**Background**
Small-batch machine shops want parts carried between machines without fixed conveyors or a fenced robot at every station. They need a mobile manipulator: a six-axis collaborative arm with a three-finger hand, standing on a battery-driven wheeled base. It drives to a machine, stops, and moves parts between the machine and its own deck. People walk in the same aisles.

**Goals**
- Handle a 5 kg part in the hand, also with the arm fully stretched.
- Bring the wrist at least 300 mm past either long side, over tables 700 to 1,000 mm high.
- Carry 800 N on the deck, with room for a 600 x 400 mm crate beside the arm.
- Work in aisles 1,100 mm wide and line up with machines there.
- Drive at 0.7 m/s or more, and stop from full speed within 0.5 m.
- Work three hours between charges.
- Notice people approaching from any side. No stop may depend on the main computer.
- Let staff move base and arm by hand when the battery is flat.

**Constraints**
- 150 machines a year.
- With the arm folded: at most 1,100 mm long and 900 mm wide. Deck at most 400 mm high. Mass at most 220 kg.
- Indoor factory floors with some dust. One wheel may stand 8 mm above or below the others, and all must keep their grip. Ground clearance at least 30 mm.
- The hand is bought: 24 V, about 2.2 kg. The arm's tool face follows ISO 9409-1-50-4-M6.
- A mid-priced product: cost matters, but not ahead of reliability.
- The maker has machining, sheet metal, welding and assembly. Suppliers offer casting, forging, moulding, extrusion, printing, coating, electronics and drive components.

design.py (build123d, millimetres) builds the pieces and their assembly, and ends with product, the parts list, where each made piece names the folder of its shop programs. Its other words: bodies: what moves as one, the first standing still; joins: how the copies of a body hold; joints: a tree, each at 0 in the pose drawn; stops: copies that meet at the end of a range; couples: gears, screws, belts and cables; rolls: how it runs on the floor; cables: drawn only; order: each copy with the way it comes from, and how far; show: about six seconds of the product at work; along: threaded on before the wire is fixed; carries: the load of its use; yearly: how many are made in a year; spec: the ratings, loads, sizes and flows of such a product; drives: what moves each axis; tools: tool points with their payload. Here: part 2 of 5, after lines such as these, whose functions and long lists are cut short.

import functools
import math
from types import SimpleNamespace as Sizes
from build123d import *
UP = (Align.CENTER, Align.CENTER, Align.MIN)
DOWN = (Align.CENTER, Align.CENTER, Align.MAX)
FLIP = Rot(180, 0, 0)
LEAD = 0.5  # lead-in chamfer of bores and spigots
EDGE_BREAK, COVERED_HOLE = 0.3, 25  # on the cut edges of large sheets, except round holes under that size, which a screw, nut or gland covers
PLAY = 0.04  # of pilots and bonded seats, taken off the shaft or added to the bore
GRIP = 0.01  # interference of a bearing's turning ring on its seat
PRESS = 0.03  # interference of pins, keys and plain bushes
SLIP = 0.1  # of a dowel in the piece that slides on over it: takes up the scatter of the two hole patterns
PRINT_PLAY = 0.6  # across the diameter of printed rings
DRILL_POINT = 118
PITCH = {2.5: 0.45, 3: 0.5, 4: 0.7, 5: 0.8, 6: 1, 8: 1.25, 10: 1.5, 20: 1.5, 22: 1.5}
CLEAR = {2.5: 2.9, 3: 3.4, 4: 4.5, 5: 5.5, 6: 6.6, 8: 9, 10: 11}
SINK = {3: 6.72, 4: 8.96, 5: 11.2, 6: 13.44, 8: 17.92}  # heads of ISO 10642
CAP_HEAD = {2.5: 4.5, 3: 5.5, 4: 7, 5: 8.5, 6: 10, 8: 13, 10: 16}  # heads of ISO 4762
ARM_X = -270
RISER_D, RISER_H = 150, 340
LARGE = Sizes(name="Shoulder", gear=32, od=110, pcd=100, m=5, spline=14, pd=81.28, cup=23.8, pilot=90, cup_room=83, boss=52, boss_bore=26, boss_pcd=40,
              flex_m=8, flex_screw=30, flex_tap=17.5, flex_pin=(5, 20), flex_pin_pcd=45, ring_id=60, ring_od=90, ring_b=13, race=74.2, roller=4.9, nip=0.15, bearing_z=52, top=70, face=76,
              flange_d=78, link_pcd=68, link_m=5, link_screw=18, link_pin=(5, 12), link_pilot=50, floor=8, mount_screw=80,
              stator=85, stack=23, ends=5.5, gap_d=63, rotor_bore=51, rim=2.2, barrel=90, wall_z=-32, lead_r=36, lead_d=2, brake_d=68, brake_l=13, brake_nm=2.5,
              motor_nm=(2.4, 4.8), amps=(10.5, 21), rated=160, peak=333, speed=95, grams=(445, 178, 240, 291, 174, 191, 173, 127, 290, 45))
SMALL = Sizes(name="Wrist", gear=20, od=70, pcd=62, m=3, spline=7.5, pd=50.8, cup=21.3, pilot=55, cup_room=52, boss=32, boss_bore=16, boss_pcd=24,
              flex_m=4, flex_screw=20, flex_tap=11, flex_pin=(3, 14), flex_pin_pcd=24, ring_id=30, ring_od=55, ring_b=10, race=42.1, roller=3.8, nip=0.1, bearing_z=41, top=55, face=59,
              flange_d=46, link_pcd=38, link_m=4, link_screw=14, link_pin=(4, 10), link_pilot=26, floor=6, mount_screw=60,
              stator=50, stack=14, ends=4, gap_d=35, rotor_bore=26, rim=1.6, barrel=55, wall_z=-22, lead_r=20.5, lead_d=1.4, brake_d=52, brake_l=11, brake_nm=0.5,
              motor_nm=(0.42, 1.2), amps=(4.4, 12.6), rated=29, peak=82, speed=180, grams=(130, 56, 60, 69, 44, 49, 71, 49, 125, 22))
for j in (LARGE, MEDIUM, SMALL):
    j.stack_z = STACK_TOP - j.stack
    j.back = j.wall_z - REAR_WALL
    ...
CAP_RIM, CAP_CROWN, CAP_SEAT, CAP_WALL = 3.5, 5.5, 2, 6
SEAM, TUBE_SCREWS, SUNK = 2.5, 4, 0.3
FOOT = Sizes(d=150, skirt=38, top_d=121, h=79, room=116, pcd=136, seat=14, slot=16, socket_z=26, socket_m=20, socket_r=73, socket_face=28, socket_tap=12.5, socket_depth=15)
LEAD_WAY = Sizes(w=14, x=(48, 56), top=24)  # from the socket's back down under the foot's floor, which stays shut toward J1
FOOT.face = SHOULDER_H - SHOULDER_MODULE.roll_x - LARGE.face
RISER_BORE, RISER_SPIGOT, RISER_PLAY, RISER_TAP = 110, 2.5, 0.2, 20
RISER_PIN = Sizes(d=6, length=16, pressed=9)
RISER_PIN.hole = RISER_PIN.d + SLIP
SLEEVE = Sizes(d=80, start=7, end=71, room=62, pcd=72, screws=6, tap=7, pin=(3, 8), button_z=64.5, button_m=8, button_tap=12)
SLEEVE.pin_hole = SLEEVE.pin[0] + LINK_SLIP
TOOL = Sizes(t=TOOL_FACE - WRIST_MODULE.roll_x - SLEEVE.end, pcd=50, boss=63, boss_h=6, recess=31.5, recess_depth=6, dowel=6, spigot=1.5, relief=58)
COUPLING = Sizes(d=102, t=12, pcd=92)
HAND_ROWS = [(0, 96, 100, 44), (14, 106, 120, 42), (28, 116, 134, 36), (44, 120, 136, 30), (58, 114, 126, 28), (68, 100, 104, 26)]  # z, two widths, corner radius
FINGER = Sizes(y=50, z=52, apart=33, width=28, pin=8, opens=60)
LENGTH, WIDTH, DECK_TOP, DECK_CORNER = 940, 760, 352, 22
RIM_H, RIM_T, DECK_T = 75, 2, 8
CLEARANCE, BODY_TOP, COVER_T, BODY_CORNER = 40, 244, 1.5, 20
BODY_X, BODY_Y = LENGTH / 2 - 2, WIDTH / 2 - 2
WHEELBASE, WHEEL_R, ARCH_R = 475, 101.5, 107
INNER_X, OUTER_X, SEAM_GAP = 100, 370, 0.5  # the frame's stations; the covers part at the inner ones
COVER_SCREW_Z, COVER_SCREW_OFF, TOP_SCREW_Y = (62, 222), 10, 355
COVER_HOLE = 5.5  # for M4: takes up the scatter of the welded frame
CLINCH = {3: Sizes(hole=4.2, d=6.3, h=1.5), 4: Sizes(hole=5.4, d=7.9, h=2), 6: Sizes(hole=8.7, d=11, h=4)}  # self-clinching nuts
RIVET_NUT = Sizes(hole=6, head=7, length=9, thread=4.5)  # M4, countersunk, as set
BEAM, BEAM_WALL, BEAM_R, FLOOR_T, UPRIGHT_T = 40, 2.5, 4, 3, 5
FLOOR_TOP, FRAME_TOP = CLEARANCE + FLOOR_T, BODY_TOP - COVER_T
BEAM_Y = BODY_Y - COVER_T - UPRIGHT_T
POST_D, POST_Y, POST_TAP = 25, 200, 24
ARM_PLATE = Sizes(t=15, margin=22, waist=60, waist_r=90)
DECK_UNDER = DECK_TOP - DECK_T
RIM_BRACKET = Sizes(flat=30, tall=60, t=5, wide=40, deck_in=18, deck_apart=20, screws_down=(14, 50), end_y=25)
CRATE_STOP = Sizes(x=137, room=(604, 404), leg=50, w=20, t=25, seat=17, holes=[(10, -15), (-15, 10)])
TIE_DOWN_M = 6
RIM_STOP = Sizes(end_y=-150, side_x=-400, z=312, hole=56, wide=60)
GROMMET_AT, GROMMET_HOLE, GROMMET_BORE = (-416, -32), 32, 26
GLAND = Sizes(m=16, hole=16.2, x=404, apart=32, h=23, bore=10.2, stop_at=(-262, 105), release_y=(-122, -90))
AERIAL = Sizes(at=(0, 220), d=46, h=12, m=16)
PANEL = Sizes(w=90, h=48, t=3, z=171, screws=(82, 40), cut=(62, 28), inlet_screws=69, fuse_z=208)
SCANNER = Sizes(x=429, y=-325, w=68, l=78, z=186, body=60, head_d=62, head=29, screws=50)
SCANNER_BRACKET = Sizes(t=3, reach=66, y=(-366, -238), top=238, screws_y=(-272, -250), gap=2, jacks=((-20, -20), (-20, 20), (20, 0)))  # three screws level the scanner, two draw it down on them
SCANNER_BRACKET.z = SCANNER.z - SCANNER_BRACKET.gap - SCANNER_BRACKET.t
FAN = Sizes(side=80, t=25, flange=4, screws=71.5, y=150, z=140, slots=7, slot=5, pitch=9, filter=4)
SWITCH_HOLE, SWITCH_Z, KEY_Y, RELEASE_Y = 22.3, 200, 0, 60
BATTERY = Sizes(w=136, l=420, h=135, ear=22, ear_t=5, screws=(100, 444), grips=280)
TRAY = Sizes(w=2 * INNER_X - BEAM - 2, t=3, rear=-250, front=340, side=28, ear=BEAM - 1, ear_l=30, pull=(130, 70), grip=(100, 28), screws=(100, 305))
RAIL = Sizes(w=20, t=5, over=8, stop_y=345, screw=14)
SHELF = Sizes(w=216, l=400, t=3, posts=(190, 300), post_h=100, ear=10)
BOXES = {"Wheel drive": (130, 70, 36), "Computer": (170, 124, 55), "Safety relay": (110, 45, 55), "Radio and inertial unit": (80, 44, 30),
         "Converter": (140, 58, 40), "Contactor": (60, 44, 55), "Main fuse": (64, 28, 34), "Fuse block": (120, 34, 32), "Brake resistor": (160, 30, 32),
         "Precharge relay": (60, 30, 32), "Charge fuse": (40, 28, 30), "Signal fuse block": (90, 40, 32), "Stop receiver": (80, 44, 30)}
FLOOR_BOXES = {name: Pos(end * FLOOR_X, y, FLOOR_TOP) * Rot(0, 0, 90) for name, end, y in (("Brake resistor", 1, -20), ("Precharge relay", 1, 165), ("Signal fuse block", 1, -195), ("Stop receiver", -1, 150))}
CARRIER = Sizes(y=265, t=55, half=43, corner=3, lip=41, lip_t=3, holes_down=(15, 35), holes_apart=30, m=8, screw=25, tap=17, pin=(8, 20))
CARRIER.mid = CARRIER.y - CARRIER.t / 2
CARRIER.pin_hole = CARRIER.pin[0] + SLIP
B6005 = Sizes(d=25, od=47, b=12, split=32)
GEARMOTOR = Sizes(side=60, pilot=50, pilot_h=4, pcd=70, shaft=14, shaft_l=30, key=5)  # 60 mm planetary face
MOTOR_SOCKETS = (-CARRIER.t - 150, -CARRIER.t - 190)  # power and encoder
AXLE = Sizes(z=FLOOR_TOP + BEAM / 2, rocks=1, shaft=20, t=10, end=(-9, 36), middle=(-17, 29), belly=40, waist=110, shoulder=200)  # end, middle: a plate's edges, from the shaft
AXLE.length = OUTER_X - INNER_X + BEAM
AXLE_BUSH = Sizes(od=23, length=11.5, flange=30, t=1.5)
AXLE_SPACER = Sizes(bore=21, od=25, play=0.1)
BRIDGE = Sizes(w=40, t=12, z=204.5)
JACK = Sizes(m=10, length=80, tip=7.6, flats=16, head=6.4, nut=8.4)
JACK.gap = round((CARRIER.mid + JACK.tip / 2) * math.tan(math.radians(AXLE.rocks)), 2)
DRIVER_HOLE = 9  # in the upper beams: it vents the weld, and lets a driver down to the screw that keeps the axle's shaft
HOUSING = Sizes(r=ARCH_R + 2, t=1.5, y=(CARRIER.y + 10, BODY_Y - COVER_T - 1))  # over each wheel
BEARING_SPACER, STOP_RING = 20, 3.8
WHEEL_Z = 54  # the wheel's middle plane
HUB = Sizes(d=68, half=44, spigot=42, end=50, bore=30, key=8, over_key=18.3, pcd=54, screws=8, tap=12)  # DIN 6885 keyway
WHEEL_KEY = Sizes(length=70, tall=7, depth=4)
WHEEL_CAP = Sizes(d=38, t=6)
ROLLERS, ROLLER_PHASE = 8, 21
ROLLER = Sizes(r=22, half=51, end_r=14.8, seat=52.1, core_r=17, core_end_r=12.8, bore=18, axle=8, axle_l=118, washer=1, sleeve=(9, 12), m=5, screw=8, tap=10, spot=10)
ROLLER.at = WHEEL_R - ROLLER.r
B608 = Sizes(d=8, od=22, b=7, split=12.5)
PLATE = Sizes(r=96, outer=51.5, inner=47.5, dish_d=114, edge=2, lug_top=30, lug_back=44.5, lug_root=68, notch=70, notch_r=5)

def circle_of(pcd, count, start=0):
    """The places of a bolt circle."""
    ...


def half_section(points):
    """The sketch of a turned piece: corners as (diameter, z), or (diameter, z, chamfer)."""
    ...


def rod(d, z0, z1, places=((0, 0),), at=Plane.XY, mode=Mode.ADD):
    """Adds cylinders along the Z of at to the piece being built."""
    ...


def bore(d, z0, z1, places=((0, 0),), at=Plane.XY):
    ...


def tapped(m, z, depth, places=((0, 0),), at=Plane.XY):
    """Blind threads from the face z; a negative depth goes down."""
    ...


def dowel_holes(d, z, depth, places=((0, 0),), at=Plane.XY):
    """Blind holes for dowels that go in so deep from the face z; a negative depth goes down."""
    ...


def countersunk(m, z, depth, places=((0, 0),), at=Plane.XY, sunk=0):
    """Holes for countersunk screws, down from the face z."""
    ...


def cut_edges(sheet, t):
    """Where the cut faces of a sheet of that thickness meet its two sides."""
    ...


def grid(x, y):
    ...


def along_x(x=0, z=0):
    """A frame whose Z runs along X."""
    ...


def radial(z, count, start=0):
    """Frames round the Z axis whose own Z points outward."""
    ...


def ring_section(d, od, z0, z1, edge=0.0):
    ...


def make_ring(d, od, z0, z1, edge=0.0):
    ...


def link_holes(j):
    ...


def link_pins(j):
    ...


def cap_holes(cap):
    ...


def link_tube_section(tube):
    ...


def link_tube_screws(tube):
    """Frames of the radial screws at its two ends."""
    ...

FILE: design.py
def make_link_tube(tube):
    with BuildPart() as link:
        revolve(half_section(link_tube_section(tube)), Axis.Z)
        for screw in link_tube_screws(tube):
            countersunk(tube.m, tube.d / 2, (tube.d - tube.bore) / 2 + 1, at=screw, sunk=SUNK)
    return link.part


def seam_ring_section(tube):
    """The tube butts on it."""
    return [(tube.bore, 0, LEAD), (tube.d - 0.4, 0, 0.3), (tube.d - 0.4, SEAM), (tube.bore, SEAM)]


def make_seam_ring(tube):
    with BuildPart() as ring:
        revolve(half_section(seam_ring_section(tube)), Axis.Z)
    return ring.part


def gap_ring_section(module):
    return ring_section(module.joint.od + PRINT_PLAY, 2 * module.body.neck_r - 1, 0, module.gap, 0.3)


def make_gap_ring(module):
    with BuildPart() as ring:
        revolve(half_section(gap_ring_section(module)), Axis.Z)
    return ring.part


def make_cap(cap):
    r, spigot = cap.d / 2, cap.opening / 2 - 0.3
    with BuildPart() as lid:
        with BuildSketch(Plane.XZ):
            with BuildLine():
                Polyline((0, CAP_CROWN), (0, CAP_CROWN - 3), (spigot - 2, CAP_CROWN - 5), (spigot - 2, -2), (spigot - LEAD, -2), (spigot, LEAD - 2), (spigot, 0), (r, 0), (r, CAP_RIM - 1), (r - 1, CAP_RIM))
                TangentArc((0, CAP_CROWN), (r - 1, CAP_RIM), tangent=(1, 0))
            make_face()
        revolve(axis=Axis.Z)
        bore(CLEAR[2.5], 0, CAP_CROWN, cap_holes(cap))
        bore(5.4, CAP_SEAT, CAP_CROWN, cap_holes(cap))
    return lid.part


FOOT_HOLES, FOOT_PINS = circle_of(FOOT.pcd, 4, 45), circle_of(FOOT.pcd, 2, 90)
FOOT_LINK_PINS = [(x, -y) for x, y in link_pins(LARGE)]  # J1's flange faces down
FOOT_SOCKET = along_x(FOOT.socket_r, FOOT.socket_z)


def foot_section():
    f, j, under = FOOT, LARGE, FOOT.face - LARGE.floor
    return [(f.room, 0, LEAD), (f.d, 0, 1), (f.d, f.skirt, 4), (f.top_d, f.h, 1), (j.od + 2, f.h, LEAD), (j.od + 2, f.face), (j.link_pilot, f.face, LEAD), (j.link_pilot, under), (f.room, under)]


def make_foot():
    with BuildPart() as foot:
        revolve(half_section(foot_section()), Axis.Z)
        bore(CLEAR[LARGE.link_m], 0, FOOT.face, link_holes(LARGE))
        bore(LARGE.link_pin_hole, 0, FOOT.face, FOOT_LINK_PINS)
        bore(CLEAR[8], 0, FOOT.seat, FOOT_HOLES)
        dowel_holes(RISER_PIN.hole, 0, RISER_PIN.length - RISER_PIN.pressed, FOOT_PINS)
        with BuildSketch(Plane.XY.offset(FOOT.seat)):
            with PolarLocations(FOOT.pcd / 2 + 10, 4, 45):
                SlotCenterToCenter(20, FOOT.slot)
        extrude(amount=FOOT.h, mode=Mode.SUBTRACT)
        bore(FOOT.socket_face, 0, 5, at=FOOT_SOCKET)
        bore(FOOT.socket_m, -FOOT.socket_tap, 0, at=FOOT_SOCKET)
        bore(FOOT.socket_m - PITCH[FOOT.socket_m], -FOOT.socket_depth, 0, at=FOOT_SOCKET)
        with BuildSketch():
            SlotCenterPoint((sum(LEAD_WAY.x) / 2, 0), (LEAD_WAY.x[1], 0), LEAD_WAY.w)
        extrude(amount=LEAD_WAY.top, mode=Mode.SUBTRACT)
    return foot.part


def riser_section():
    spigot, low, high = FOOT.room - RISER_PLAY, -RISER_SPIGOT, RISER_H + RISER_SPIGOT
    return [(RISER_BORE, low), (spigot, low, LEAD), (spigot, 0), (RISER_D, 0, LEAD), (RISER_D, RISER_H, LEAD), (spigot, RISER_H), (spigot, high, LEAD), (RISER_BORE, high)]


def make_riser():
    with BuildPart() as riser:
        revolve(half_section(riser_section()), Axis.Z)
        tapped(8, 0, RISER_TAP, FOOT_HOLES)
        tapped(8, RISER_H, -RISER_TAP, FOOT_HOLES)
        dowel_holes(RISER_PIN.d - PRESS, 0, RISER_PIN.pressed, FOOT_PINS)
        dowel_holes(RISER_PIN.d - PRESS, RISER_H, -RISER_PIN.pressed, FOOT_PINS)
    return riser.part


SLEEVE_HOLES, TOOL_HOLES, COUPLING_HOLES = circle_of(SLEEVE.pcd, SLEEVE.screws, 30), circle_of(TOOL.pcd, 4, 45), circle_of(COUPLING.pcd, 4, 45)
TOOL_DOWEL, SLEEVE_PIN = [(TOOL.pcd / 2, 0)], [(SLEEVE.pcd / 2, 0)]
BUTTON_SEAT = radial(SLEEVE.button_z, 1, 180)[0] * Pos(0, 0, SLEEVE.d / 2)


def wrist_sleeve_section():
    s, j = SLEEVE, SMALL
    return [(j.od + 2, s.start, LEAD), (s.d, s.start, LEAD), (s.d, s.end, LEAD), (s.room, s.end, LEAD), (s.room, j.face + j.floor), (j.link_pilot, j.face + j.floor), (j.link_pilot, j.face, LEAD), (j.od + 2, j.face)]


def make_wrist_sleeve():
    with BuildPart() as sleeve:
        revolve(half_section(wrist_sleeve_section()), Axis.Z)
        bore(CLEAR[SMALL.link_m], SMALL.face, SLEEVE.end, link_holes(SMALL))
        bore(SMALL.link_pin_hole, SMALL.face, SLEEVE.end, link_pins(SMALL))
        tapped(3, SLEEVE.end, -SLEEVE.tap, SLEEVE_HOLES)
        dowel_holes(SLEEVE.pin[0] - PRESS, SLEEVE.end, -SLEEVE.pin[1] / 2, SLEEVE_PIN)
        tapped(SLEEVE.button_m, 0, -SLEEVE.button_tap, at=BUTTON_SEAT)
    return sleeve.part


def tool_flange_section():
    t, spigot, rim, boss = TOOL, SLEEVE.room - PLAY, TOOL.t - TOOL.boss_h, TOOL.boss - PLAY / 2
    return [(0, 0), (t.relief, 0), (t.relief, -t.spigot), (spigot, -t.spigot, LEAD), (spigot, 0), (SLEEVE.d, 0, LEAD), (SLEEVE.d, rim, 0.3), (boss, rim), (boss, t.t, LEAD),
            (t.recess, t.t, LEAD), (t.recess, t.t - t.recess_depth), (0, t.t - t.recess_depth)]


def make_tool_flange():
    rim = TOOL.t - TOOL.boss_h
    with BuildPart() as flange:
        revolve(half_section(tool_flange_section()), Axis.Z)
        bore(6, 0, TOOL.t, TOOL_HOLES)
        bore(TOOL.dowel, 0, TOOL.t, TOOL_DOWEL)
        countersunk(3, rim, rim, SLEEVE_HOLES)
        bore(SLEEVE.pin_hole, 0, rim, SLEEVE_PIN)
    return flange.part


def hand_coupling_section():
    """The standard keeps the dowel's hole close, so the spigot has the room."""
    spigot = TOOL.recess - SLIP
    return [(0, -3), (spigot, -3, LEAD), (spigot, 0), (COUPLING.d, 0, 1), (COUPLING.d, COUPLING.t, 1), (30, COUPLING.t, LEAD), (30, COUPLING.t - 4), (0, COUPLING.t - 4)]


def make_hand_coupling():
    with BuildPart() as coupling:
        revolve(half_section(hand_coupling_section()), Axis.Z)
        bore(CLEAR[6], 0, COUPLING.t, TOOL_HOLES)
        bore(11, COUPLING.t - 7, COUPLING.t, TOOL_HOLES)
        bore(TOOL.dowel - PRESS, 0, COUPLING.t, TOOL_DOWEL)
        bore(CLEAR[4], 0, COUPLING.t, COUPLING_HOLES)
    return coupling.part


# ================================================================ arm: bought hand, plugs and button
# Each finger's frame: its pivot along X, +Y away from the palm's middle
FINGER_SEATS = [Pos(-FINGER.apart, FINGER.y, FINGER.z), Pos(FINGER.apart, FINGER.y, FINGER.z), Rot(0, 0, 180) * Pos(0, FINGER.y, FINGER.z)]
FINGER_KNUCKLES = [(0, 0), (4, 40), (-18, 65), (-46, 62)]
FINGER_BAR = [(15, 14), (17, 44), (-8, 72)]
HAND_LAMP = Pos(-HAND_ROWS[2][1] / 2 + 1, -20, 28) * Rot(0, -90, 0)
HAND_SOCKET = Pos(-HAND_ROWS[3][1] / 2, -8, 54)


def make_hand_palm():
    with BuildPart() as palm:
        for z, x, y, r in HAND_ROWS:
            with BuildSketch(Plane.XY.offset(z)):
                RectangleRounded(x, y, r)
        loft(ruled=True)
        rod(30 - PLAY, -3, 0)
        for seat in FINGER_SEATS:
            with Locations(seat * Pos(0, 14, 12)):
                Box(FINGER.width + 4, 60, 62, mode=Mode.SUBTRACT)
            rod(FINGER.pin, -FINGER.width / 2 - 3, FINGER.width / 2 + 3, at=seat * along_x())
        with Locations(HAND_SOCKET):
            Box(30, 22, 16)
        bore(12, -3, 10, at=HAND_LAMP)
        bore(4, 0, 10, circle_of(COUPLING.pcd, 4, 45))
    return palm.part


def chain(points, widths):
    """The sketch of round-ended links through the points."""
    with BuildSketch(Plane.YZ) as links:
        for a, b, width in zip(points, points[1:], widths):
            SlotCenterPoint(((a[0] + b[0]) / 2, (a[1] + b[1]) / 2), b, width)
    return links.sketch


def make_hand_finger():
    with BuildPart() as finger:
        for k, (height, wide) in enumerate(((26, FINGER.width), (23, FINGER.width - 5), (18, FINGER.width))):  # the three phalanges
            extrude(chain(FINGER_KNUCKLES[k:k + 2], [height]), wide / 2, both=True)
        extrude(chain([(6, 8), *FINGER_BAR, (-20, 66)], [11] * 4), 7, both=True)
        bore(FINGER.pin + 0.1, -20, 20, at=along_x())
        bore(9, -20, 20, [(-z, y) for y, z in FINGER_KNUCKLES[1:3]], along_x())
    return finger.part


def make_hand_pins():
    with BuildPart() as pins:
        rod(9, -FINGER.width / 2 - 1, FINGER.width / 2 + 1, [(-z, y) for y, z in FINGER_KNUCKLES[1:3]], along_x())
    return pins.part


def make_turned(points):
    """A bought piece that is round all over."""
    with BuildPart() as piece:
        revolve(half_section(points), Axis.Z)
    return piece.part


def make_arm_socket():
    return make_turned([(0, -10), (FOOT.socket_m, -10), (FOOT.socket_m, 0), (26, 0), (26, 4), (20, 4), (20, 14), (0, 14)])


def make_arm_plug():
    return make_turned([(20, 4), (26, 4, 1), (26, 20, 1), (22, 20), (22, 46), (16, 46), (16, 54), (13, 68), (0, 68), (0, 14), (20, 14)])


def make_arm_plug_nut():
    """The bright nut of the plug's cable gland."""
    return make_ring(16, 21, 46, 54, 0.5)


def make_teach_button():
    return make_turned([(0, -10), (SLEEVE.button_m, -10), (SLEEVE.button_m, 0), (13, 0), (13, 1.5, 0.5), (8, 1.5), (8, 2.5, 0.5), (0, 2.5)])


def make_dowel(d, length):
    return make_turned([(0, 0), (d, 0, 0.1 * d), (d, length, 0.1 * d), (0, length)])


# ================================================================ base: welded frame
STATIONS = (-OUTER_X, -INNER_X, INNER_X, OUTER_X)
POSTS = [(x, s * POST_Y) for x in STATIONS for s in (-1, 1)]
SHELF_POSTS = [(s * WHEELBASE / 2 + x, y) for s in (-1, 1) for x, y in grid(*SHELF.posts)]
TRAY_HOLES = [(s * TRAY.screws[0] / 2, TRAY.screws[1]) for s in (-1, 1)]
TRAY_STOPS = [(x, TRAY.rear - CAP_HEAD[6] / 2) for x, _ in TRAY_HOLES]  # two screw heads, against which the drawer's holes are in line
FLOOR_HOLES = SHELF_POSTS + TRAY_HOLES + TRAY_STOPS
GLANDS = [(-GLAND.x, GROMMET_AT[1] + s * GLAND.apart / 2) for s in (1, -1)] + [GLAND.stop_at] + [(GLAND.x, y) for y in GLAND.release_y]
BEAM_TOP_HOLES = grid(2 * COVER_SCREW_OFF, 2 * TOP_SCREW_Y)
UPRIGHT_HOLES = [(x, z - FLOOR_TOP) for x in (-COVER_SCREW_OFF, 0, COVER_SCREW_OFF) for z in COVER_SCREW_Z]


def make_floor_pan():
    with BuildPart() as pan:
        with BuildSketch() as flat:
            RectangleRounded(2 * (BODY_X - COVER_T) - 1, 2 * (BODY_Y - COVER_T) - 1, BODY_CORNER - COVER_T)
            with Locations(*grid(WHEELBASE, 2 * BODY_Y)):
                RectangleRounded(2 * HOUSING.r, 2 * (BODY_Y - CARRIER.y - 1), 8, mode=Mode.SUBTRACT)
        extrude(amount=FLOOR_T)
        chamfer(cut_edges(pan, FLOOR_T), EDGE_BREAK)
        bore(CLINCH[6].hole, 0, FLOOR_T, FLOOR_HOLES)
        for name, at in FLOOR_BOXES.items():
            bore(CLINCH[4].hole, 0, FLOOR_T, box_holes(name), at * Pos(0, 0, -FLOOR_TOP))
    return pan.part


def make_wheel_housing():
    """Keeps what the rollers throw off out of the electrics; about the axle, which lies along Y."""
    h, leg = HOUSING, WHEEL_R - FLOOR_TOP
    with BuildPart() as housing:
        with BuildSketch(Plane.XZ):
            for r, mode in ((h.r + h.t, Mode.ADD), (h.r, Mode.SUBTRACT)):
                with Locations((0, -h.r)):
                    SlotCenterToCenter(2 * h.r, 2 * r, rotation=90, mode=mode)
            with Locations((0, -leg)):
                Rectangle(4 * h.r, 4 * h.r, align=(Align.CENTER, Align.MAX), mode=Mode.SUBTRACT)
        extrude(amount=(h.y[1] - h.y[0]) / 2, both=True)
    return housing.part


RAIL_X = INNER_X - BEAM / 2 - RAIL.over + RAIL.w / 2
RAIL_Y = (TRAY.rear - 10, RAIL.stop_y + 10)
RAIL_STOP = (TRAY.w / 2 - TRAY.t - RAIL_X, RAIL.stop_y)


def make_drawer_rail():
    """Holds the drawer's ear down; a screw near its end stops the ear."""
    with BuildPart() as rail:
        with Locations((0, RAIL_Y[0], 0)):
            Box(RAIL.w, RAIL_Y[1] - RAIL_Y[0], RAIL.t, align=(Align.CENTER, Align.MIN, Align.MIN))
        bore(5, 0, RAIL.t, [RAIL_STOP])
    return rail.part


BEAM_NUTS = [Pos(x, y, BEAM / 2) for x, y in BEAM_TOP_HOLES] + [along_x(BEAM / 2) * Pos(0, y, 0) for y in SCANNER_BRACKET.screws_y]


def make_beam(upper):
    """Along Y, about its own middle."""
    with BuildPart() as beam:
        with BuildSketch(Plane.XZ):
            RectangleRounded(BEAM, BEAM, BEAM_R)
            RectangleRounded(BEAM - 2 * BEAM_WALL, BEAM - 2 * BEAM_WALL, BEAM_R - BEAM_WALL, mode=Mode.SUBTRACT)
        extrude(amount=BEAM_Y, both=True)
        if upper:
            bore(DRIVER_HOLE, -BEAM, BEAM)
        else:
            bore(CLEAR[6], 0, BEAM)
            bore(AXLE.shaft, -BEAM, BEAM, at=along_x())
        for seat in BEAM_NUTS * upper:
            bore(RIVET_NUT.hole, 0, -BEAM_WALL, at=seat)
            with Locations(seat):
                Cone(RIVET_NUT.hole / 2, RIVET_NUT.head / 2, (RIVET_NUT.head - RIVET_NUT.hole) / 2, align=DOWN, mode=Mode.SUBTRACT)
    return beam.part


def make_rivet_nut():
    n = RIVET_NUT
    return make_turned([(4, -n.length), (n.hole, -n.length, 0.4), (n.hole, (n.hole - n.head) / 2), (n.head, 0), (4.7, 0), (4.7, n.thread - n.length), (4, n.thread - n.length)])


def make_clinch_nut(m):
    return make_turned([(m, -0.9), (CLINCH[m].hole, -0.9), (CLINCH[m].hole, 0), (CLINCH[m].d, 0), (CLINCH[m].d, CLINCH[m].h), (m, CLINCH[m].h)])


def make_upright():
    with BuildPart() as strip:
        Box(BEAM, FRAME_TOP - FLOOR_TOP, UPRIGHT_T, align=(Align.CENTER, Align.MIN, Align.MIN))
        bore(4, 0, UPRIGHT_T, UPRIGHT_HOLES)
    return strip.part


BRIDGE_X = (INNER_X + OUTER_X - WHEELBASE) / 2


def make_axle_bridge():
    """About its jack screw."""
    with BuildPart() as bridge:
        with Locations((BRIDGE_X, 0)):
            Box(OUTER_X - INNER_X - BEAM, BRIDGE.w, BRIDGE.t, align=UP)
        bore(JACK.m, 0, BRIDGE.t)
    return bridge.part


def post_height(short):
    return DECK_UNDER - FRAME_TOP - short * ARM_PLATE.t


def deck_post_section(short):
    return [(0, 0), (POST_D, 0), (POST_D, post_height(short), 1), (0, post_height(short))]


def make_deck_post(short):
    with BuildPart() as post:
        revolve(half_section(deck_post_section(short)), Axis.Z)
        tapped(8, post_height(short), -POST_TAP)
    return post.part


# ================================================================ base: wheel corner
GEARMOTOR_HOLES, HUB_HOLES = circle_of(GEARMOTOR.pcd, 4, 45), circle_of(HUB.pcd, HUB.screws)
CARRIER_SIDES = [Rot(0, s * 90, 0) * Pos(0, 0, CARRIER.half) for s in (-1, 1)]
# Where an axle plate meets a carrier: from the centre line, and above the wheel's axis. Two screws and two dowels lie crosswise
AXLE_SCREWS, AXLE_PINS = ([(CARRIER.mid + s * CARRIER.holes_apart / 2, -down) for s, down in zip(sides, CARRIER.holes_down)] for sides in ((-1, 1), (1, -1)))
BEARING_Z = [-CARRIER.lip_t - sum((B6005.b, BEARING_SPACER, B6005.b, STOP_RING)[:k]) for k in (1, 2, 3, 4)]  # bearing, spacer, bearing, stop ring


def carrier_seats(places):
    """Frames on both sides of a carrier, which stands with its Y up."""
    return [Pos(0, up, y - CARRIER.y) * side for side in CARRIER_SIDES for y, up in places]


def carrier_outline():
    with BuildSketch() as outline:
        RectangleRounded(2 * CARRIER.half, 2 * CARRIER.half, CARRIER.corner)
    return outline.sketch


def make_wheel_carrier():
    c = CARRIER
    with BuildPart() as carrier:
        extrude(carrier_outline(), -c.t)
        bore(c.lip, -c.t, 0)
        bore(B6005.od, -c.t, -c.lip_t)
        bore(GEARMOTOR.pilot + PLAY, -c.t, GEARMOTOR.pilot_h - c.t)
        bore(CLEAR[5], -c.t, 0, GEARMOTOR_HOLES)
        bore(10, -5.5, 0, GEARMOTOR_HOLES)
        for seat in carrier_seats(AXLE_SCREWS):
            tapped(c.m, 0, -c.tap, at=seat)
        for seat in carrier_seats(AXLE_PINS):
            dowel_holes(c.pin[0] - PRESS, 0, -c.pin[1] / 2, at=seat)
    return carrier.part


def plate_holes(places):
    return [(s * y, WHEEL_R - AXLE.z + up) for s in (-1, 1) for y, up in places]


def make_axle_plate():
    """About the axle's shaft, with Y up."""
    a = AXLE
    half = [(a.belly, a.middle[0]), (CARRIER.y, a.end[0]), (CARRIER.y, a.end[1]), (a.shoulder, a.end[1]), (a.waist, a.middle[1])]
    with BuildPart() as plate:
        with BuildSketch() as outline:
            Polygon(*half, *[(-x, y) for x, y in half[::-1]], align=None)
            fillet(outline.vertices().filter_by(lambda v: abs(v.X) > a.shoulder + 1), 5)
        extrude(amount=a.t)
        bore(AXLE_BUSH.od, 0, a.t)
        bore(CLEAR[CARRIER.m], 0, a.t, plate_holes(AXLE_SCREWS))
        bore(CARRIER.pin_hole, 0, a.t, plate_holes(AXLE_PINS))
    return plate.part


AXLE_KEEPER = along_x() * Pos(0, 0, AXLE.shaft / 2)


def axle_shaft_section():
    """Ground; z = 0 is the middle of the outer beam, where a screw keeps it."""
    d, end = AXLE.shaft - PLAY, BEAM / 2 + LEAD
    return [(0, end - AXLE.length), (d, end - AXLE.length, 1), (d, end, 1), (0, end)]


def make_axle_shaft():
    with BuildPart() as shaft:
        revolve(half_section(axle_shaft_section()), Axis.Z)
        bore(6, 0, -AXLE.shaft, at=AXLE_KEEPER)
    return shaft.part


AXLE_HALF = CARRIER.half + AXLE.t + AXLE_BUSH.t  # over a bush's flange


def axle_spacer_section(station):
    """From a bush's flange to the beam at that station."""
    return ring_section(AXLE_SPACER.bore, AXLE_SPACER.od, 0, abs(station - WHEELBASE / 2) - BEAM / 2 - AXLE_HALF - AXLE_SPACER.play)


def make_axle_spacer(station):
    with BuildPart() as spacer:
        revolve(half_section(axle_spacer_section(station)), Axis.Z)
    return spacer.part


def bearing_spacer_section(length):
    return ring_section(CARRIER.lip, B6005.od - 0.1, 0, length, 0.3)


def make_bearing_spacer(length):
    with BuildPart() as spacer:
        revolve(half_section(bearing_spacer_section(length)), Axis.Z)
    return spacer.part


WHEEL_SHAFT = Sizes(start=1 + GEARMOTOR.pilot_h - CARRIER.t, collar=WHEEL_Z - HUB.end, end=WHEEL_Z + HUB.end - 1, socket=36, keyway=31, over_key=9.3, tap=20)


def wheel_shaft_section(stock=0):
    """stock: on the diameter of the journal, for grinding."""
    w, clip, seat, journal = WHEEL_SHAFT, BEARING_Z[2], HUB.bore - 0.03, B6005.d + GRIP + stock
    return [(GEARMOTOR.shaft, w.start, LEAD), (journal, w.start, LEAD), (journal, clip - 1.3), (23.9, clip - 1.3), (23.9, clip), (journal, clip),  # groove DIN 471
            (journal, -CARRIER.lip_t), (B6005.split - 1, -CARRIER.lip_t), (B6005.split - 1, 1), (38, 1, LEAD), (38, w.collar, LEAD), (seat, w.collar), (seat, w.end, 1),
            (0, w.end), (0, w.start + w.socket), (GEARMOTOR.shaft, w.start + w.socket)]


def key_outline(width):
    with BuildSketch(Plane.YZ.offset(HUB.bore / 2 - WHEEL_KEY.depth)) as outline:
        with Locations((0, WHEEL_Z - 10)):
            SlotOverall(WHEEL_KEY.length, width, rotation=90)
    return outline.sketch


def make_wheel_shaft():
    w = WHEEL_SHAFT
    with BuildPart() as shaft:
        revolve(half_section(wheel_shaft_section()), Axis.Z)
        tapped(8, w.end, -w.tap)
        extrude(key_outline(HUB.key - PRESS), WHEEL_KEY.tall, mode=Mode.SUBTRACT)
        with Locations((0, 0, w.start)):
            Box(w.over_key, GEARMOTOR.key, w.keyway, align=(Align.MIN, Align.CENTER, Align.MIN), mode=Mode.SUBTRACT)
    return shaft.part


def make_wheel_key():
    with BuildPart() as key:
        extrude(key_outline(HUB.key), WHEEL_KEY.tall)
    return key.part


def wheel_hub_section():
    h, spigot = HUB, HUB.spigot - PLAY
    return [(h.bore, -h.end, LEAD), (spigot, -h.end, LEAD), (spigot, -h.half), (h.d, -h.half, LEAD), (h.d, h.half, LEAD), (spigot, h.half), (spigot, h.end, LEAD), (h.bore, h.end, LEAD)]


def make_wheel_hub():
    with BuildPart() as hub:
        revolve(half_section(wheel_hub_section()), Axis.Z)
        Box(HUB.over_key, HUB.key, 2 * HUB.end, align=(Align.MIN, Align.CENTER, Align.CENTER), mode=Mode.SUBTRACT)
        tapped(5, HUB.half, -HUB.tap, HUB_HOLES)
        tapped(5, -HUB.half, HUB.tap, HUB_HOLES)
    return hub.part


def wheel_cap_section():
    return [(CLEAR[8], 0), (WHEEL_CAP.d, 0, 0.3), (WHEEL_CAP.d, WHEEL_CAP.t, 2), (SINK[8], WHEEL_CAP.t), (CLEAR[8], WHEEL_CAP.t - (SINK[8] - CLEAR[8]) / 2)]


def make_wheel_cap():
    with BuildPart() as cap:
        revolve(half_section(wheel_cap_section()), Axis.Z)
    return cap.part


def roller_frames(hand):
    """About the wheel's middle; hand is 1 for rollers that wind to the right."""
    return [Rot(0, 0, 360 * k / ROLLERS) * Pos(ROLLER.at, 0, 0) * Rot(-45 * hand, 0, 0) for k in range(ROLLERS)]


SEAT_SUM = ROLLER.seat * math.sqrt(2)  # y + z on a lug's seat


def wheel_plate_section():
    p = PLATE
    return [(HUB.spigot, HUB.half, LEAD), (HUB.d + 4, HUB.half), (HUB.d + 4, p.inner), (2 * p.r, p.inner), (2 * p.r, p.outer, p.edge), (p.dish_d + 3, p.outer), (p.dish_d, HUB.end), (HUB.spigot, HUB.end)]

def make_wheel_plate(hand):
    """A disc with eight lugs, each with a 45 degree seat for a roller's bearing."""
    p = PLATE
    with BuildPart() as plate:
        for k in range(ROLLERS):
            with BuildSketch(Plane(Rot(0, 0, 360 * k / ROLLERS) * Location(Plane.YZ.offset(p.lug_root)))):
                Polygon(*[(hand * y, z) for y, z in ((SEAT_SUM - p.inner, p.inner), (SEAT_SUM - p.lug_top, p.lug_top), (p.lug_back, p.lug_top), (p.lug_back, p.inner))][::hand], align=None)
            extrude(amount=p.r - p.lug_root)
        rod(2 * p.r, 0, p.outer, mode=Mode.INTERSECT)
        revolve(half_section(wheel_plate_section()), Axis.Z)
        with BuildSketch():  # the axles go in through these notches
            for k in range(ROLLERS):
                with Locations(Rot(0, 0, 360 * k / ROLLERS) * Pos(p.notch + 15, hand * (p.lug_back + 15), 0)):
                    RectangleRounded(30, 30, p.notch_r)
        extrude(amount=p.outer, mode=Mode.SUBTRACT)
        countersunk(5, HUB.end, HUB.end - HUB.half, HUB_HOLES)
        for frame in roller_frames(hand):
            bore(ROLLER.axle, ROLLER.seat - 1, ROLLER.seat + 20, at=frame)
            bore(ROLLER.spot, ROLLER.axle_l / 2, ROLLER.seat + 30, at=frame)
            with Locations(frame * Pos(0, 0, ROLLER.axle_l / 2)):  # the drill's point; a screw's head tightens on the axle, just clear of it
                Cone(ROLLER.axle / 2, ROLLER.spot / 2, (ROLLER.spot - ROLLER.axle) / 2 / math.tan(math.radians(DRILL_POINT / 2)), align=DOWN, mode=Mode.SUBTRACT)
    return plate.part


def barrel(mid_r, end_r):
    with BuildSketch(Plane.XZ) as outline:
        with BuildLine():
            ThreePointArc((end_r, -ROLLER.half), (mid_r, 0), (end_r, ROLLER.half))
            Polyline((end_r, ROLLER.half), (0, ROLLER.half), (0, -ROLLER.half), (end_r, -ROLLER.half))
        make_face()
    return outline.sketch


def roller_core_section():
    """Before the barrel is cut on it."""
    end, seat, d, tight = ROLLER.half, ROLLER.half - B608.b, 2 * ROLLER.r, B608.od - GRIP
    return [(ROLLER.bore, -seat), (tight, -seat), (tight, -end, 0.3), (d, -end), (d, end), (tight, end, 0.3), (tight, seat), (ROLLER.bore, seat)]


def make_roller_core():
    with BuildPart() as core:
        revolve(half_section(roller_core_section()), Axis.Z)
        revolve(barrel(ROLLER.core_r, ROLLER.core_end_r), Axis.Z, mode=Mode.INTERSECT)
    return core.part


def roller_axle_section():
    """Ground to slide through lugs and bearings; a screw head at each end keeps it in."""
    d, end = ROLLER.axle - 2 * GRIP, ROLLER.axle_l / 2
    return [(0, -end), (d, -end, 0.3), (d, end, 0.3), (0, end)]


def make_roller_axle():
    with BuildPart() as axle:
        revolve(half_section(roller_axle_section()), Axis.Z)
        for end in (-1, 1):
            tapped(ROLLER.m, end * ROLLER.axle_l / 2, -end * ROLLER.tap)
    return axle.part


def roller_sleeve_section():
    """Backs the two inner rings."""
    return ring_section(*ROLLER.sleeve, B608.b - ROLLER.half, ROLLER.half - B608.b, 0.3)


def make_roller_sleeve():
    with BuildPart() as sleeve:
        revolve(half_section(roller_sleeve_section()), Axis.Z)
    return sleeve.part


def make_roller_tread():
    with BuildPart() as tread:
        revolve(barrel(ROLLER.r, ROLLER.end_r), Axis.Z)
        revolve(barrel(ROLLER.core_r, ROLLER.core_end_r), Axis.Z, mode=Mode.SUBTRACT)
    return tread.part


def make_gearmotor():
    g, z = GEARMOTOR, -CARRIER.t
    with BuildPart() as unit:
        for top, length, corner in ((z, 12, 3), (z - 60, 20, 3), (z - 80, 100, 9), (z - 180, 20, 12)):  # gear flange, adapter, motor with brake, encoder
            with BuildSketch(Plane.XY.offset(top)):
                RectangleRounded(g.side, g.side, corner)
            extrude(amount=-length)
        rod(g.side - 1, z - 12, z - 60)
        rod(g.pilot, z, z + g.pilot_h)
        rod(14, g.side / 2, g.side / 2 + 12, [(-at, 0) for at in MOTOR_SOCKETS], along_x())
        bore(g.shaft + 0.1, z - 30, z + g.pilot_h)
        bore(22.1, z - 20, z - 10)
        bore(5, z - 12, z, GEARMOTOR_HOLES)
    return unit.part


def make_gearmotor_shaft():
    g, z = GEARMOTOR, -CARRIER.t
    with BuildPart() as shaft:
        rod(g.shaft - 0.02, z - 29.9, z + g.pilot_h + g.shaft_l)
        rod(22, z - 19.95, z - 10.05)
        with Locations((0, 0, z + g.pilot_h + 4)):
            Box(g.shaft / 2 + 2, g.key, 22, align=(Align.MIN, Align.CENTER, Align.MIN))
    return shaft.part


def make_axle_bush():
    b, running = AXLE_BUSH, AXLE.shaft + PRESS
    return make_turned([(running, b.t - b.length), (b.od + PRESS, b.t - b.length, 0.3), (b.od + PRESS, 0), (b.flange, 0), (b.flange, b.t), (running, b.t)])


def make_jack_screw():
    """Hexagon cap screw ISO 4017: its thread runs up to the head, through lock nut and bridge."""
    with BuildPart() as screw:
        with BuildSketch():
            RegularPolygon(JACK.flats / 2, 6, major_radius=False)
        extrude(amount=JACK.head)
        revolve(half_section([(0, -JACK.length), (JACK.m, -JACK.length, (JACK.m - JACK.tip) / 2), (JACK.m, 0), (0, 0)]), Axis.Z)
    return screw.part


def make_nut(m, flats, height):
    """ISO 4032."""
    with BuildPart() as nut:
        with BuildSketch():
            RegularPolygon(flats / 2, 6, major_radius=False)
        extrude(amount=height)
        bore(m, 0, height)
    return nut.part


def make_lock_nut(m, flats, steel, height):
    """ISO 10511."""
    with BuildPart() as nut:
        with BuildSketch():
            RegularPolygon(flats / 2, 6, major_radius=False)
        extrude(amount=steel)
        revolve(half_section([(0, steel), (0.94 * flats, steel), (0.94 * flats, height, 0.11 * m), (0, height)]), Axis.Z)
        bore(m, 0, height)
    return nut.part


# ================================================================ base: covers
SIDE, END = Pos(0, -BODY_Y, 0) * Rot(90, 0, 0), Pos(BODY_X, 0, 0) * Rot(90, 90, 0)  # on the outer faces: Y up, Z outward
FAN_AT = END * Pos(FAN.y, FAN.z, 0)
FAN_SLOTS = [((k - FAN.slots // 2) * FAN.pitch, 2 * round(math.sqrt(37**2 - ((k - FAN.slots // 2) * FAN.pitch) ** 2)) - 4) for k in range(FAN.slots)]  # place and length
SHELL_SCREWS = [(x, z) for x in (INNER_X + COVER_SCREW_OFF, OUTER_X) for z in COVER_SCREW_Z]
MIDDLE_SCREWS = [(s * (INNER_X - COVER_SCREW_OFF), z) for s in (-1, 1) for z in COVER_SCREW_Z]
SHELL_SWITCHES = {"Key switch": END * Pos(KEY_Y, SWITCH_Z, 0), "Brake release switch": END * Pos(RELEASE_Y, SWITCH_Z, 0)}  # at the load end


def make_end_shell(arm_end):
    """Wraps the +X end of the body."""
    with BuildPart() as shell:
        with BuildSketch(Plane.XY.offset(CLEARANCE)):
            RectangleRounded(2 * BODY_X, 2 * BODY_Y, BODY_CORNER)
            RectangleRounded(2 * (BODY_X - COVER_T), 2 * (BODY_Y - COVER_T), BODY_CORNER - COVER_T, mode=Mode.SUBTRACT)
            with Locations((INNER_X + SEAM_GAP, 0)):
                Rectangle(LENGTH, LENGTH, align=(Align.MAX, Align.CENTER), mode=Mode.SUBTRACT)
        extrude(amount=FRAME_TOP - CLEARANCE)
        bore(2 * ARCH_R, 1, -WIDTH, [(WHEELBASE / 2, WHEEL_R)], SIDE)
        bore(COVER_HOLE, 1, -WIDTH, SHELL_SCREWS, SIDE)
        bore(CLEAR[4], 1, -3, grid(FAN.screws, FAN.screws), FAN_AT)
        with BuildSketch(Plane(FAN_AT)):
            for x, length in FAN_SLOTS:
                with Locations((x, 0)):
                    SlotOverall(length, FAN.slot, rotation=90)
        extrude(amount=-3, mode=Mode.SUBTRACT)
        for frame in () if arm_end else SHELL_SWITCHES.values():
            bore(SWITCH_HOLE, 1, -3, at=frame)
        chamfer(cut_edges(shell, COVER_T), EDGE_BREAK)
    return shell.part


PANEL_HOLES, INLET_HOLES = grid(*PANEL.screws), [(s * PANEL.inlet_screws / 2, 0) for s in (-1, 1)]


def make_middle_cover(socket):
    """Y is the height above the floor; the one without the socket closes the battery's bay."""
    with BuildPart() as cover:
        with BuildSketch():
            with Locations((0, CLEARANCE)):
                RectangleRounded(2 * (INNER_X - SEAM_GAP), FRAME_TOP - CLEARANCE, 1, align=(Align.CENTER, Align.MIN))
            if socket:
                with Locations((0, PANEL.z)):
                    RectangleRounded(PANEL.inlet_screws + 5, PANEL.cut[1] + 4, 2, mode=Mode.SUBTRACT)
        extrude(amount=-COVER_T)
        bore(COVER_HOLE, -COVER_T, 0, MIDDLE_SCREWS)
        if socket:
            bore(CLINCH[3].hole, -COVER_T, 0, PANEL_HOLES, Pos(0, PANEL.z, 0))
            bore(CLEAR[4], -COVER_T, 0, box_holes("Charge fuse", PANEL.fuse_z))
    return cover.part


def make_socket_panel():
    with BuildPart() as panel:
        with BuildSketch():
            RectangleRounded(PANEL.w, PANEL.h, 3)
            RectangleRounded(*PANEL.cut, 1, mode=Mode.SUBTRACT)
        extrude(amount=PANEL.t)
        bore(CLEAR[3], 0, PANEL.t, PANEL_HOLES)
        bore(3, 0, PANEL.t, INLET_HOLES)
    return panel.part


def top_cover_screws(arm_end):
    stations = (-OUTER_X + COVER_SCREW_OFF, -INNER_X - COVER_SCREW_OFF, INNER_X - COVER_SCREW_OFF) if arm_end else (INNER_X + COVER_SCREW_OFF, OUTER_X - COVER_SCREW_OFF)
    return [(x, s * TOP_SCREW_Y) for x in stations for s in (-1, 1)]


def make_top_cover(arm_end):
    """The floor of the scanner slot, in two lengths."""
    s = -1 if arm_end else 1
    with BuildPart() as cover:
        with BuildSketch():
            RectangleRounded(2 * BODY_X, 2 * BODY_Y, BODY_CORNER)
            with Locations((INNER_X + s * (SEAM_GAP - LENGTH / 2), 0)):
                Rectangle(LENGTH, LENGTH, mode=Mode.SUBTRACT)
            with Locations((s * SCANNER.x, s * SCANNER.y)):
                RectangleRounded(SCANNER.w + 2, SCANNER.l + 2, 13, mode=Mode.SUBTRACT)
        extrude(amount=COVER_T)
        bore(POST_D + 10, 0, COVER_T, POSTS)
        bore(COVER_HOLE, 0, COVER_T, top_cover_screws(arm_end))
        bore(GLAND.hole, 0, COVER_T, [*GLANDS, AERIAL.at])
        chamfer(cut_edges(cover, COVER_T), EDGE_BREAK)
    return cover.part


# ================================================================ base: deck
RISER_HOLES, RISER_PINS = ([(ARM_X + x, y) for x, y in places] for places in (FOOT_HOLES, FOOT_PINS))
# Each rim bracket's frame: on the rim's inner face under the deck plate, +X inward
RIM_BRACKETS = [Rot(0, 0, turn) * place for turn in (0, 180) for place in (
    Pos(RIM_T - LENGTH / 2, -RIM_BRACKET.end_y, DECK_UNDER), *[Pos(x, RIM_T - WIDTH / 2, DECK_UNDER) * Rot(0, 0, 90) for x in (-INNER_X, INNER_X)],
    Pos(LENGTH / 2 - RIM_T, -RIM_BRACKET.end_y, DECK_UNDER) * Rot(0, 0, 180))]
BRACKET_TOP_HOLES = [(RIM_BRACKET.deck_in, s * RIM_BRACKET.deck_apart / 2) for s in (-1, 1)]
BRACKET_SIDE = [Pos(0, 0, -down) * Rot(0, -90, 0) for down in RIM_BRACKET.screws_down]
STOP_BRACKETS = [Pos(LENGTH / 2 - RIM_T, RIM_STOP.end_y, DECK_UNDER) * Rot(0, 0, 180), Pos(RIM_STOP.side_x, WIDTH / 2 - RIM_T, DECK_UNDER) * Rot(0, 0, -90)]
STOP_SEAT = Pos(0, 0, RIM_STOP.z - DECK_UNDER) * Rot(0, -90, 0)
DECK_BRACKET_HOLES = [tuple((frame * Pos(x, y, 0)).position)[:2] for frame in RIM_BRACKETS + STOP_BRACKETS for x, y in BRACKET_TOP_HOLES]
# Each crate stop's frame: in the corner of the crate's room, +X and +Y outward
CRATE_STOPS = [Pos(CRATE_STOP.x + x, y, DECK_TOP) * Rot(0, 0, 90 * k) for k, (x, y) in enumerate(grid(*CRATE_STOP.room))]
TIE_DOWNS = [tuple((frame * Pos(x, y, 0)).position)[:2] for frame in CRATE_STOPS for x, y in CRATE_STOP.holes]


def deck_outline():
    with BuildSketch() as outline:
        RectangleRounded(LENGTH - 2 * RIM_T - 1, WIDTH - 2 * RIM_T - 1, DECK_CORNER - RIM_T)
    return outline.sketch


def make_deck_plate():
    with BuildPart() as deck:
        extrude(deck_outline(), DECK_T)
        bore(GROMMET_HOLE, 0, DECK_T, [GROMMET_AT])
        chamfer(cut_edges(deck, DECK_T), EDGE_BREAK)
        countersunk(8, DECK_T, DECK_T, POSTS)
        countersunk(5, DECK_T, DECK_T, DECK_BRACKET_HOLES)
        bore(FOOT.room, DECK_T - RISER_SPIGOT - 0.5, DECK_T, [(ARM_X, 0)])
        with Locations((ARM_X, 0, DECK_T)):
            Cone(FOOT.room / 2, FOOT.room / 2 + LEAD, LEAD, align=DOWN, mode=Mode.SUBTRACT)
        bore(CLEAR[8], 0, DECK_T, RISER_HOLES)
        bore(RISER_PIN.hole, 0, DECK_T, RISER_PINS)
        with Locations(*[(x, y, DECK_T) for x, y in TIE_DOWNS]):
            CounterSinkHole(TIE_DOWN_M / 2, TIE_DOWN_M / 2 + LEAD, DECK_T, 90)
    return deck.part


def make_arm_plate():
    a, mid = ARM_PLATE, -(OUTER_X + INNER_X) / 2
    with BuildPart() as plate:
        with BuildSketch():
            with Locations((mid, 0)):
                RectangleRounded(OUTER_X - INNER_X + 2 * a.margin, 2 * (POST_Y + a.margin), a.margin)
            with Locations(*[(mid, s * (POST_Y + a.margin)) for s in (-1, 1)]):
                Circle(a.waist_r, mode=Mode.SUBTRACT)
            with Locations((ARM_X, 0)):
                Circle(a.waist / 2, mode=Mode.SUBTRACT)
        extrude(amount=a.t)
        bore(CLEAR[8], 0, a.t, POSTS[:4] + RISER_HOLES)
    return plate.part


def make_deck_rim(far):
    """The half along the -Y side; the far one is fitted turned round."""
    with BuildPart() as rim:
        with BuildSketch(Plane.XY.offset(DECK_TOP)):
            RectangleRounded(LENGTH, WIDTH, DECK_CORNER)
            RectangleRounded(LENGTH - 2 * RIM_T, WIDTH - 2 * RIM_T, DECK_CORNER - RIM_T, mode=Mode.SUBTRACT)
            with Locations((0, -SEAM_GAP)):
                Rectangle(2 * LENGTH, WIDTH, align=(Align.CENTER, Align.MIN), mode=Mode.SUBTRACT)
        extrude(amount=-RIM_H)
        for frame in RIM_BRACKETS[:4]:
            for side in BRACKET_SIDE:
                bore(COVER_HOLE, -1, RIM_T + 1, at=frame * side)
        bore(RIM_STOP.hole, -1, RIM_T + 1, at=Rot(0, 0, 180 * far) * STOP_BRACKETS[far] * STOP_SEAT)
        chamfer(cut_edges(rim, RIM_T), EDGE_BREAK)
    return rim.part


def make_rim_bracket():
    b = RIM_BRACKET
    with BuildPart() as bracket:
        Box(b.flat, b.wide, b.t, align=(Align.MIN, Align.CENTER, Align.MAX))
        Box(b.t, b.wide, b.tall, align=(Align.MIN, Align.CENTER, Align.MAX))
        bore(5, -b.t, 0, BRACKET_TOP_HOLES)
        for side in BRACKET_SIDE:
            bore(4, -b.t, 0, at=side)
    return bracket.part


def make_stop_bracket():
    """Of the same angle as the rim's; it is the stop button's yellow ground."""
    b = RIM_BRACKET
    with BuildPart() as bracket:
        Box(b.flat, RIM_STOP.wide, b.t, align=(Align.MIN, Align.CENTER, Align.MAX))
        Box(b.t, RIM_STOP.wide, b.tall, align=(Align.MIN, Align.CENTER, Align.MAX))
        bore(5, -b.t, 0, BRACKET_TOP_HOLES)
        bore(SWITCH_HOLE, -b.t, 0, at=STOP_SEAT)
    return bracket.part


def make_crate_stop():
    s = CRATE_STOP
    with BuildPart() as stop:
        with BuildSketch():
            with Locations((s.w, s.w)):
                Rectangle(s.leg, s.leg, align=(Align.MAX, Align.MAX))
            RectangleRounded(2 * s.leg, 2 * s.leg, 6, align=(Align.MAX, Align.MAX), mode=Mode.SUBTRACT)
        extrude(amount=s.t)
        chamfer(stop.edges().group_by(Axis.Z)[-1], 1)
        bore(CLEAR[TIE_DOWN_M], 0, s.t, s.holes)
        bore(CAP_HEAD[TIE_DOWN_M] + 1, s.seat, s.t, s.holes)
    return stop.part


def make_aerial():
    a = AERIAL
    return make_turned([(0, -8), (a.m, -8), (a.m, 0), (a.d, 0), (a.d, a.h, 4), (0, a.h)])


def make_gland():
    return make_turned([(GLAND.bore, -8), (GLAND.m, -8), (GLAND.m, 0), (21, 0), (21, 5.5), (GLAND.m, 5.5), (GLAND.m, 7), (21, 7), (21, GLAND.h, 3), (GLAND.bore, GLAND.h)])


def make_grommet():
    """z = 0 is the top of the deck."""
    lip, plate = GROMMET_HOLE + 6, DECK_T
    return make_turned([(GROMMET_BORE, -plate - 2), (lip - 3, -plate - 2, 1), (lip - 3, -plate), (GROMMET_HOLE, -plate), (GROMMET_HOLE, 0), (lip, 0), (lip, 2.5, 1), (GROMMET_BORE, 2.5)])


# ================================================================ base: electrics
SCANNER_HOLES = [(SCANNER.x, SCANNER.y + s * SCANNER.screws / 2) for s in (-1, 1)]
SCANNER_JACKS = [(SCANNER.x + x, SCANNER.y + y) for x, y in SCANNER_BRACKET.jacks]
BRACKET_WALL = along_x(OUTER_X + BEAM / 2, FRAME_TOP - BEAM / 2)


def make_scanner_bracket():
    b, x, z = SCANNER_BRACKET, OUTER_X + BEAM / 2, SCANNER_BRACKET.z
    with BuildPart() as bracket:
        with BuildSketch(Plane.XZ.offset(-b.y[1])) as side:
            Polygon((x, z), (x + b.reach, z), (x + b.reach, z + b.t), (x + b.t, z + b.t), (x + b.t, b.top), (x, b.top), align=None)
            fillet(side.vertices().sort_by_distance((x + b.t, z + b.t))[0], b.t)
            fillet(side.vertices().sort_by_distance((x, z))[0], 2 * b.t)
        extrude(amount=b.y[1] - b.y[0])
        bore(CLEAR[4], z, z + b.t, SCANNER_HOLES)
        bore(4, z, z + b.t, SCANNER_JACKS)
        bore(CLEAR[4], 0, b.t, [(0, y) for y in b.screws_y], BRACKET_WALL)
    return bracket.part


def make_scanner():
    s = SCANNER
    with BuildPart() as scanner:
        with BuildSketch():
            RectangleRounded(s.w, s.l, 12)
        extrude(amount=s.body)
        chamfer(scanner.edges().group_by(Axis.Z)[0], 2)
        revolve(half_section([(0, s.body), (s.head_d - 12, s.body), (s.head_d - 4, s.body + s.head - 6), (s.head_d, s.body + s.head - 6), (s.head_d, s.body + s.head, 2), (0, s.body + s.head)]), Axis.Z)
        bore(4, 0, 9, [(0, y - s.y) for _, y in SCANNER_HOLES])
    return scanner.part


def bent_channel(width, t):
    """The section of a sheet that is bent up at both sides, standing on Y = 0."""
    with BuildSketch() as section:
        RectangleRounded(width, width, 2 * t, align=(Align.CENTER, Align.MIN))
        with Locations((0, t)):
            RectangleRounded(width - 2 * t, width, t, align=(Align.CENTER, Align.MIN), mode=Mode.SUBTRACT)
    return section.sketch


def make_battery_tray():
    """A drawer with an ear at the back of each side, and a pull with a hand hole in front."""
    t, long = TRAY, TRAY.front - TRAY.rear - 4 * TRAY.t
    with BuildPart() as tray:
        extrude(Plane.XZ.offset(-t.rear) * bent_channel(t.w, t.t), -long)
        for y, z in ((t.rear, t.ear), (t.rear + t.ear_l, t.side)):
            with Locations((0, y, z)):
                Box(2 * t.w, 2 * long, t.w, align=(Align.CENTER, Align.MIN, Align.MIN), mode=Mode.SUBTRACT)
        with BuildSketch(Plane.YZ):
            with Locations((t.front - t.w / 2, 0)):
                add(bent_channel(t.w, t.t))
            with Locations((t.rear + long, 0)):
                Rectangle(t.w, t.pull[1], align=Align.MIN, mode=Mode.INTERSECT)
        extrude(amount=t.pull[0] / 2, both=True)
        with BuildSketch(Plane.XZ.offset(-t.front)):
            with Locations((0, t.pull[1] - t.grip[1])):
                SlotOverall(*t.grip)
        extrude(amount=t.t, mode=Mode.SUBTRACT)
        bore(5, 0, t.t, grid(*BATTERY.screws))
        bore(CLEAR[6], 0, t.t, TRAY_HOLES)
    return tray.part


def make_battery():
    b = BATTERY
    with BuildPart() as pack:
        Box(b.w, b.l, b.h, align=UP)
        fillet(pack.edges().filter_by(Axis.Z), 6)
        Box(b.w - 16, b.l + 2 * b.ear, b.ear_t, align=UP)
        with Locations(*[(0, s * b.grips / 2, b.h) for s in (-1, 1)]):  # two sunk carrying handles
            Box(b.w - 20, 70, 40, align=DOWN, mode=Mode.SUBTRACT)
            Box(b.w - 20, 16, 10, align=DOWN)
        with Locations((0, b.l / 2, b.h - 25)):  # load and charge plugs, toward the cover
            Box(70, 30, 22)
        bore(CLEAR[5], 0, b.ear_t, grid(*b.screws))
    return pack.part


def box_holes(name, y=0):
    return [(s * (BOXES[name][0] + SHELF.ear) / 2, y) for s in (-1, 1)]


def make_shelf(boxes):
    with BuildPart() as shelf:
        with BuildSketch():
            RectangleRounded(SHELF.w, SHELF.l, 8)
        extrude(amount=-SHELF.t)
        bore(CLEAR[6], -SHELF.t, 0, grid(*SHELF.posts))
        bore(CLINCH[4].hole, -SHELF.t, 0, [p for name, y in boxes for p in box_holes(name, y)])
    return shelf.part


def make_box(name, hole=CLEAR[4]):
    """A bought unit with two ears, plug-in terminals at both ends, and fins if it runs warm."""
    length, width, height = BOXES[name]
    with BuildPart() as box:
        Box(length, width, height, align=UP)
        Box(length + 2 * SHELF.ear, width - 8, 3, align=UP)
        with Locations(*[(0, s * (width / 4 + 2), 16) for s in (-1, 1)]):
            Box(length + 12, width / 2 - 10, 12, align=UP)
        if length > 120:
            with Locations((0, 0, height)):
                with GridLocations(0, 12, 1, width // 12):
                    Box(length, 6, 5, align=DOWN, mode=Mode.SUBTRACT)
        bore(hole, 0, 3, box_holes(name))
    return box.part


def make_fan():
    with BuildPart() as fan:
        with BuildSketch():
            RectangleRounded(FAN.side, FAN.side, 4)
        extrude(amount=-FAN.t)
        revolve(half_section(ring_section(FAN.side - 1, 2 * FAN.side, FAN.flange - FAN.t, -FAN.flange)), Axis.Z, mode=Mode.SUBTRACT)  # open corners
        bore(FAN.side - 4, -FAN.t, 0)
        rod(34, -FAN.t, -2)
        with Locations((0, 0, -FAN.t / 2)):
            with PolarLocations(27, 7):
                Box(24, 20, 1.2, rotation=(40, 0, 0))
        bore(4.3, -FAN.t, 0, grid(FAN.screws, FAN.screws))
    return fan.part


def make_fan_filter():
    with BuildPart() as mat:
        with BuildSketch():
            RectangleRounded(FAN.side, FAN.side, 4)
        extrude(amount=-FAN.filter)
        bore(FAN.side - 4, -FAN.filter, 0)
        with Locations((0, 0, -FAN.filter / 2)):
            with GridLocations(4, 0, FAN.side // 4 - 1, 1):
                Box(1.5, FAN.side - 2, FAN.filter - 1)
        bore(4.3, -FAN.filter, 0, grid(FAN.screws, FAN.screws))
    return mat.part


def make_panel_switch(mushroom):
    head = [(30, 5), (24, 5), (24, 14), (40, 16), (40, 24, 3), (0, 26)] if mushroom else [(30, 2, 0.5), (20, 2), (20, 1), (0, 1)]
    return make_turned([(0, -45), (19, -45), (19, -14), (22, -14), (22, 0), (30, 0), *head])


def make_charge_inlet():
    with BuildPart() as inlet:
        with BuildSketch():
            RectangleRounded(PANEL.inlet_screws + 8, 36, 3)
        extrude(amount=3)
        Box(PANEL.cut[0] - 1, PANEL.cut[1] - 1, 28, align=DOWN)
        with Locations((20, 0, 3)):  # flap over the service port
            Box(20, 26, 3, align=UP)
        with Locations((-3, 0, 3)):
            Box(22, 16, 17, align=DOWN, mode=Mode.SUBTRACT)
        with Locations((-23, 0, 3)):
            Box(11, 20, 5, align=DOWN, mode=Mode.SUBTRACT)
        bore(CLEAR[3], 0, 3, INLET_HOLES)
    return inlet.part


def make_main_switch():
    with BuildPart() as rocker:
        with Locations((-23, 0, -2)):
            Box(11, 20, 8, align=UP)
        chamfer(rocker.edges().group_by(Axis.Z)[-1].filter_by(Axis.X), 2.5)
    return rocker.part


def make_charge_plug():
    with BuildPart() as plug:
        with Locations((-3, 0, -14)):
            Box(21.9, 15.9, 17, align=UP)
        for z, x, y in ((3, 26, 21), (26, 25, 20), (46, 13, 13)):
            with BuildSketch(Plane.XY.offset(z)):
                with Locations((-3, 0)):
                    RectangleRounded(x, y, 5)
        loft(ruled=True)
    return plug.part


# ================================================================ where each copy stands, what holds it, and when it is put in
PLACES, PIECES, BODIES = {}, {}, {"frame": []}
JOINS, JOINTS, COUPLES, DRIVES, STOPS, CABLES, ORDER, WHEELS, LEAD_STEPS, CAP_STEPS = [], [], [], [], [], [], [], [], [], []
HERE = Location()
SCREW_NAMES = {"ISO4762": "Cap screw", "ISO4017": "Cap screw", "ISO7380": "Button screw", "ISO10642": "Countersunk screw"}


def point(frame, x=0, y=0, z=0):
    return [round(v, 3) for v in (frame * Pos(x, y, z)).position]


def way(frame, x=0, y=0, z=1):
    return [round(v, 6) for v in (frame * Pos(x, y, z)).position - frame.position]


def fit(name, body, *places):
    """Records copies of a piece on a body, and gives their names."""
    known = PLACES.setdefault(name, [])
    copies = [f"{name}-{len(known) + k + 1}" for k in range(len(places))]
    known += places
    BODIES.setdefault(body, []).extend(copies)
    return copies


def put(copies, frame=HERE, along=(0, 0, 1), travel=120):
    return {"put": copies, "from": way(frame, *along), "travel": travel}


def group(name, *steps):
    """Built aside first; the first step needs no way in."""
    ORDER.append({"group": name, "steps": [{"put": steps[0]}, *steps[1:]]})
    return ["@" + name]


def join(kind, first, *others):
    JOINS.extend([first[0], copy, kind] for copies in others for copy in copies)


def screws(kind, m, length, body, frames, finish="blackened steel"):
    """The step that drives screws down the Z of the frames, which are all parallel. Those in arm, wheels and deck get thread locker, which also seals the flanges' through holes."""
    name = f"{SCREW_NAMES[kind]} M{m}x{length}"
    PIECES.setdefault(name, {"bought": f"{kind} M{m}x{length}", "finish": finish})
    return put(fit(name, body, *frames), frames[0], travel=length + 3)


def on(frame, places, z=0, down=False):
    """Frames at those places of a face, turned over if the screws come from below."""
    return [frame * Pos(x, y, z) * (FLIP if down else HERE) for x, y in places]


def clinch_nuts(m, sheet, frames):
    """The step that presses nuts into a sheet; the frames stand on its back."""
    nuts = fit(f"Clinch nut M{m}", "frame", *frames)
    join("press", sheet, nuts)
    return put(nuts, frames[0], travel=8)


def hinge(name, parent, child, frame, span=None, **more):
    JOINTS.append({"name": name, "type": "hinge", "on": parent, "moves": child, "at": point(frame), "axis": way(frame), **({"range": span} if span else {}), **more})


def ball_bearing(name, outer_body, inner_body, frame):
    return fit(name + " outer ring", outer_body, frame), fit(name + " inner ring", inner_body, frame)


BACK = (0, 0, -1)
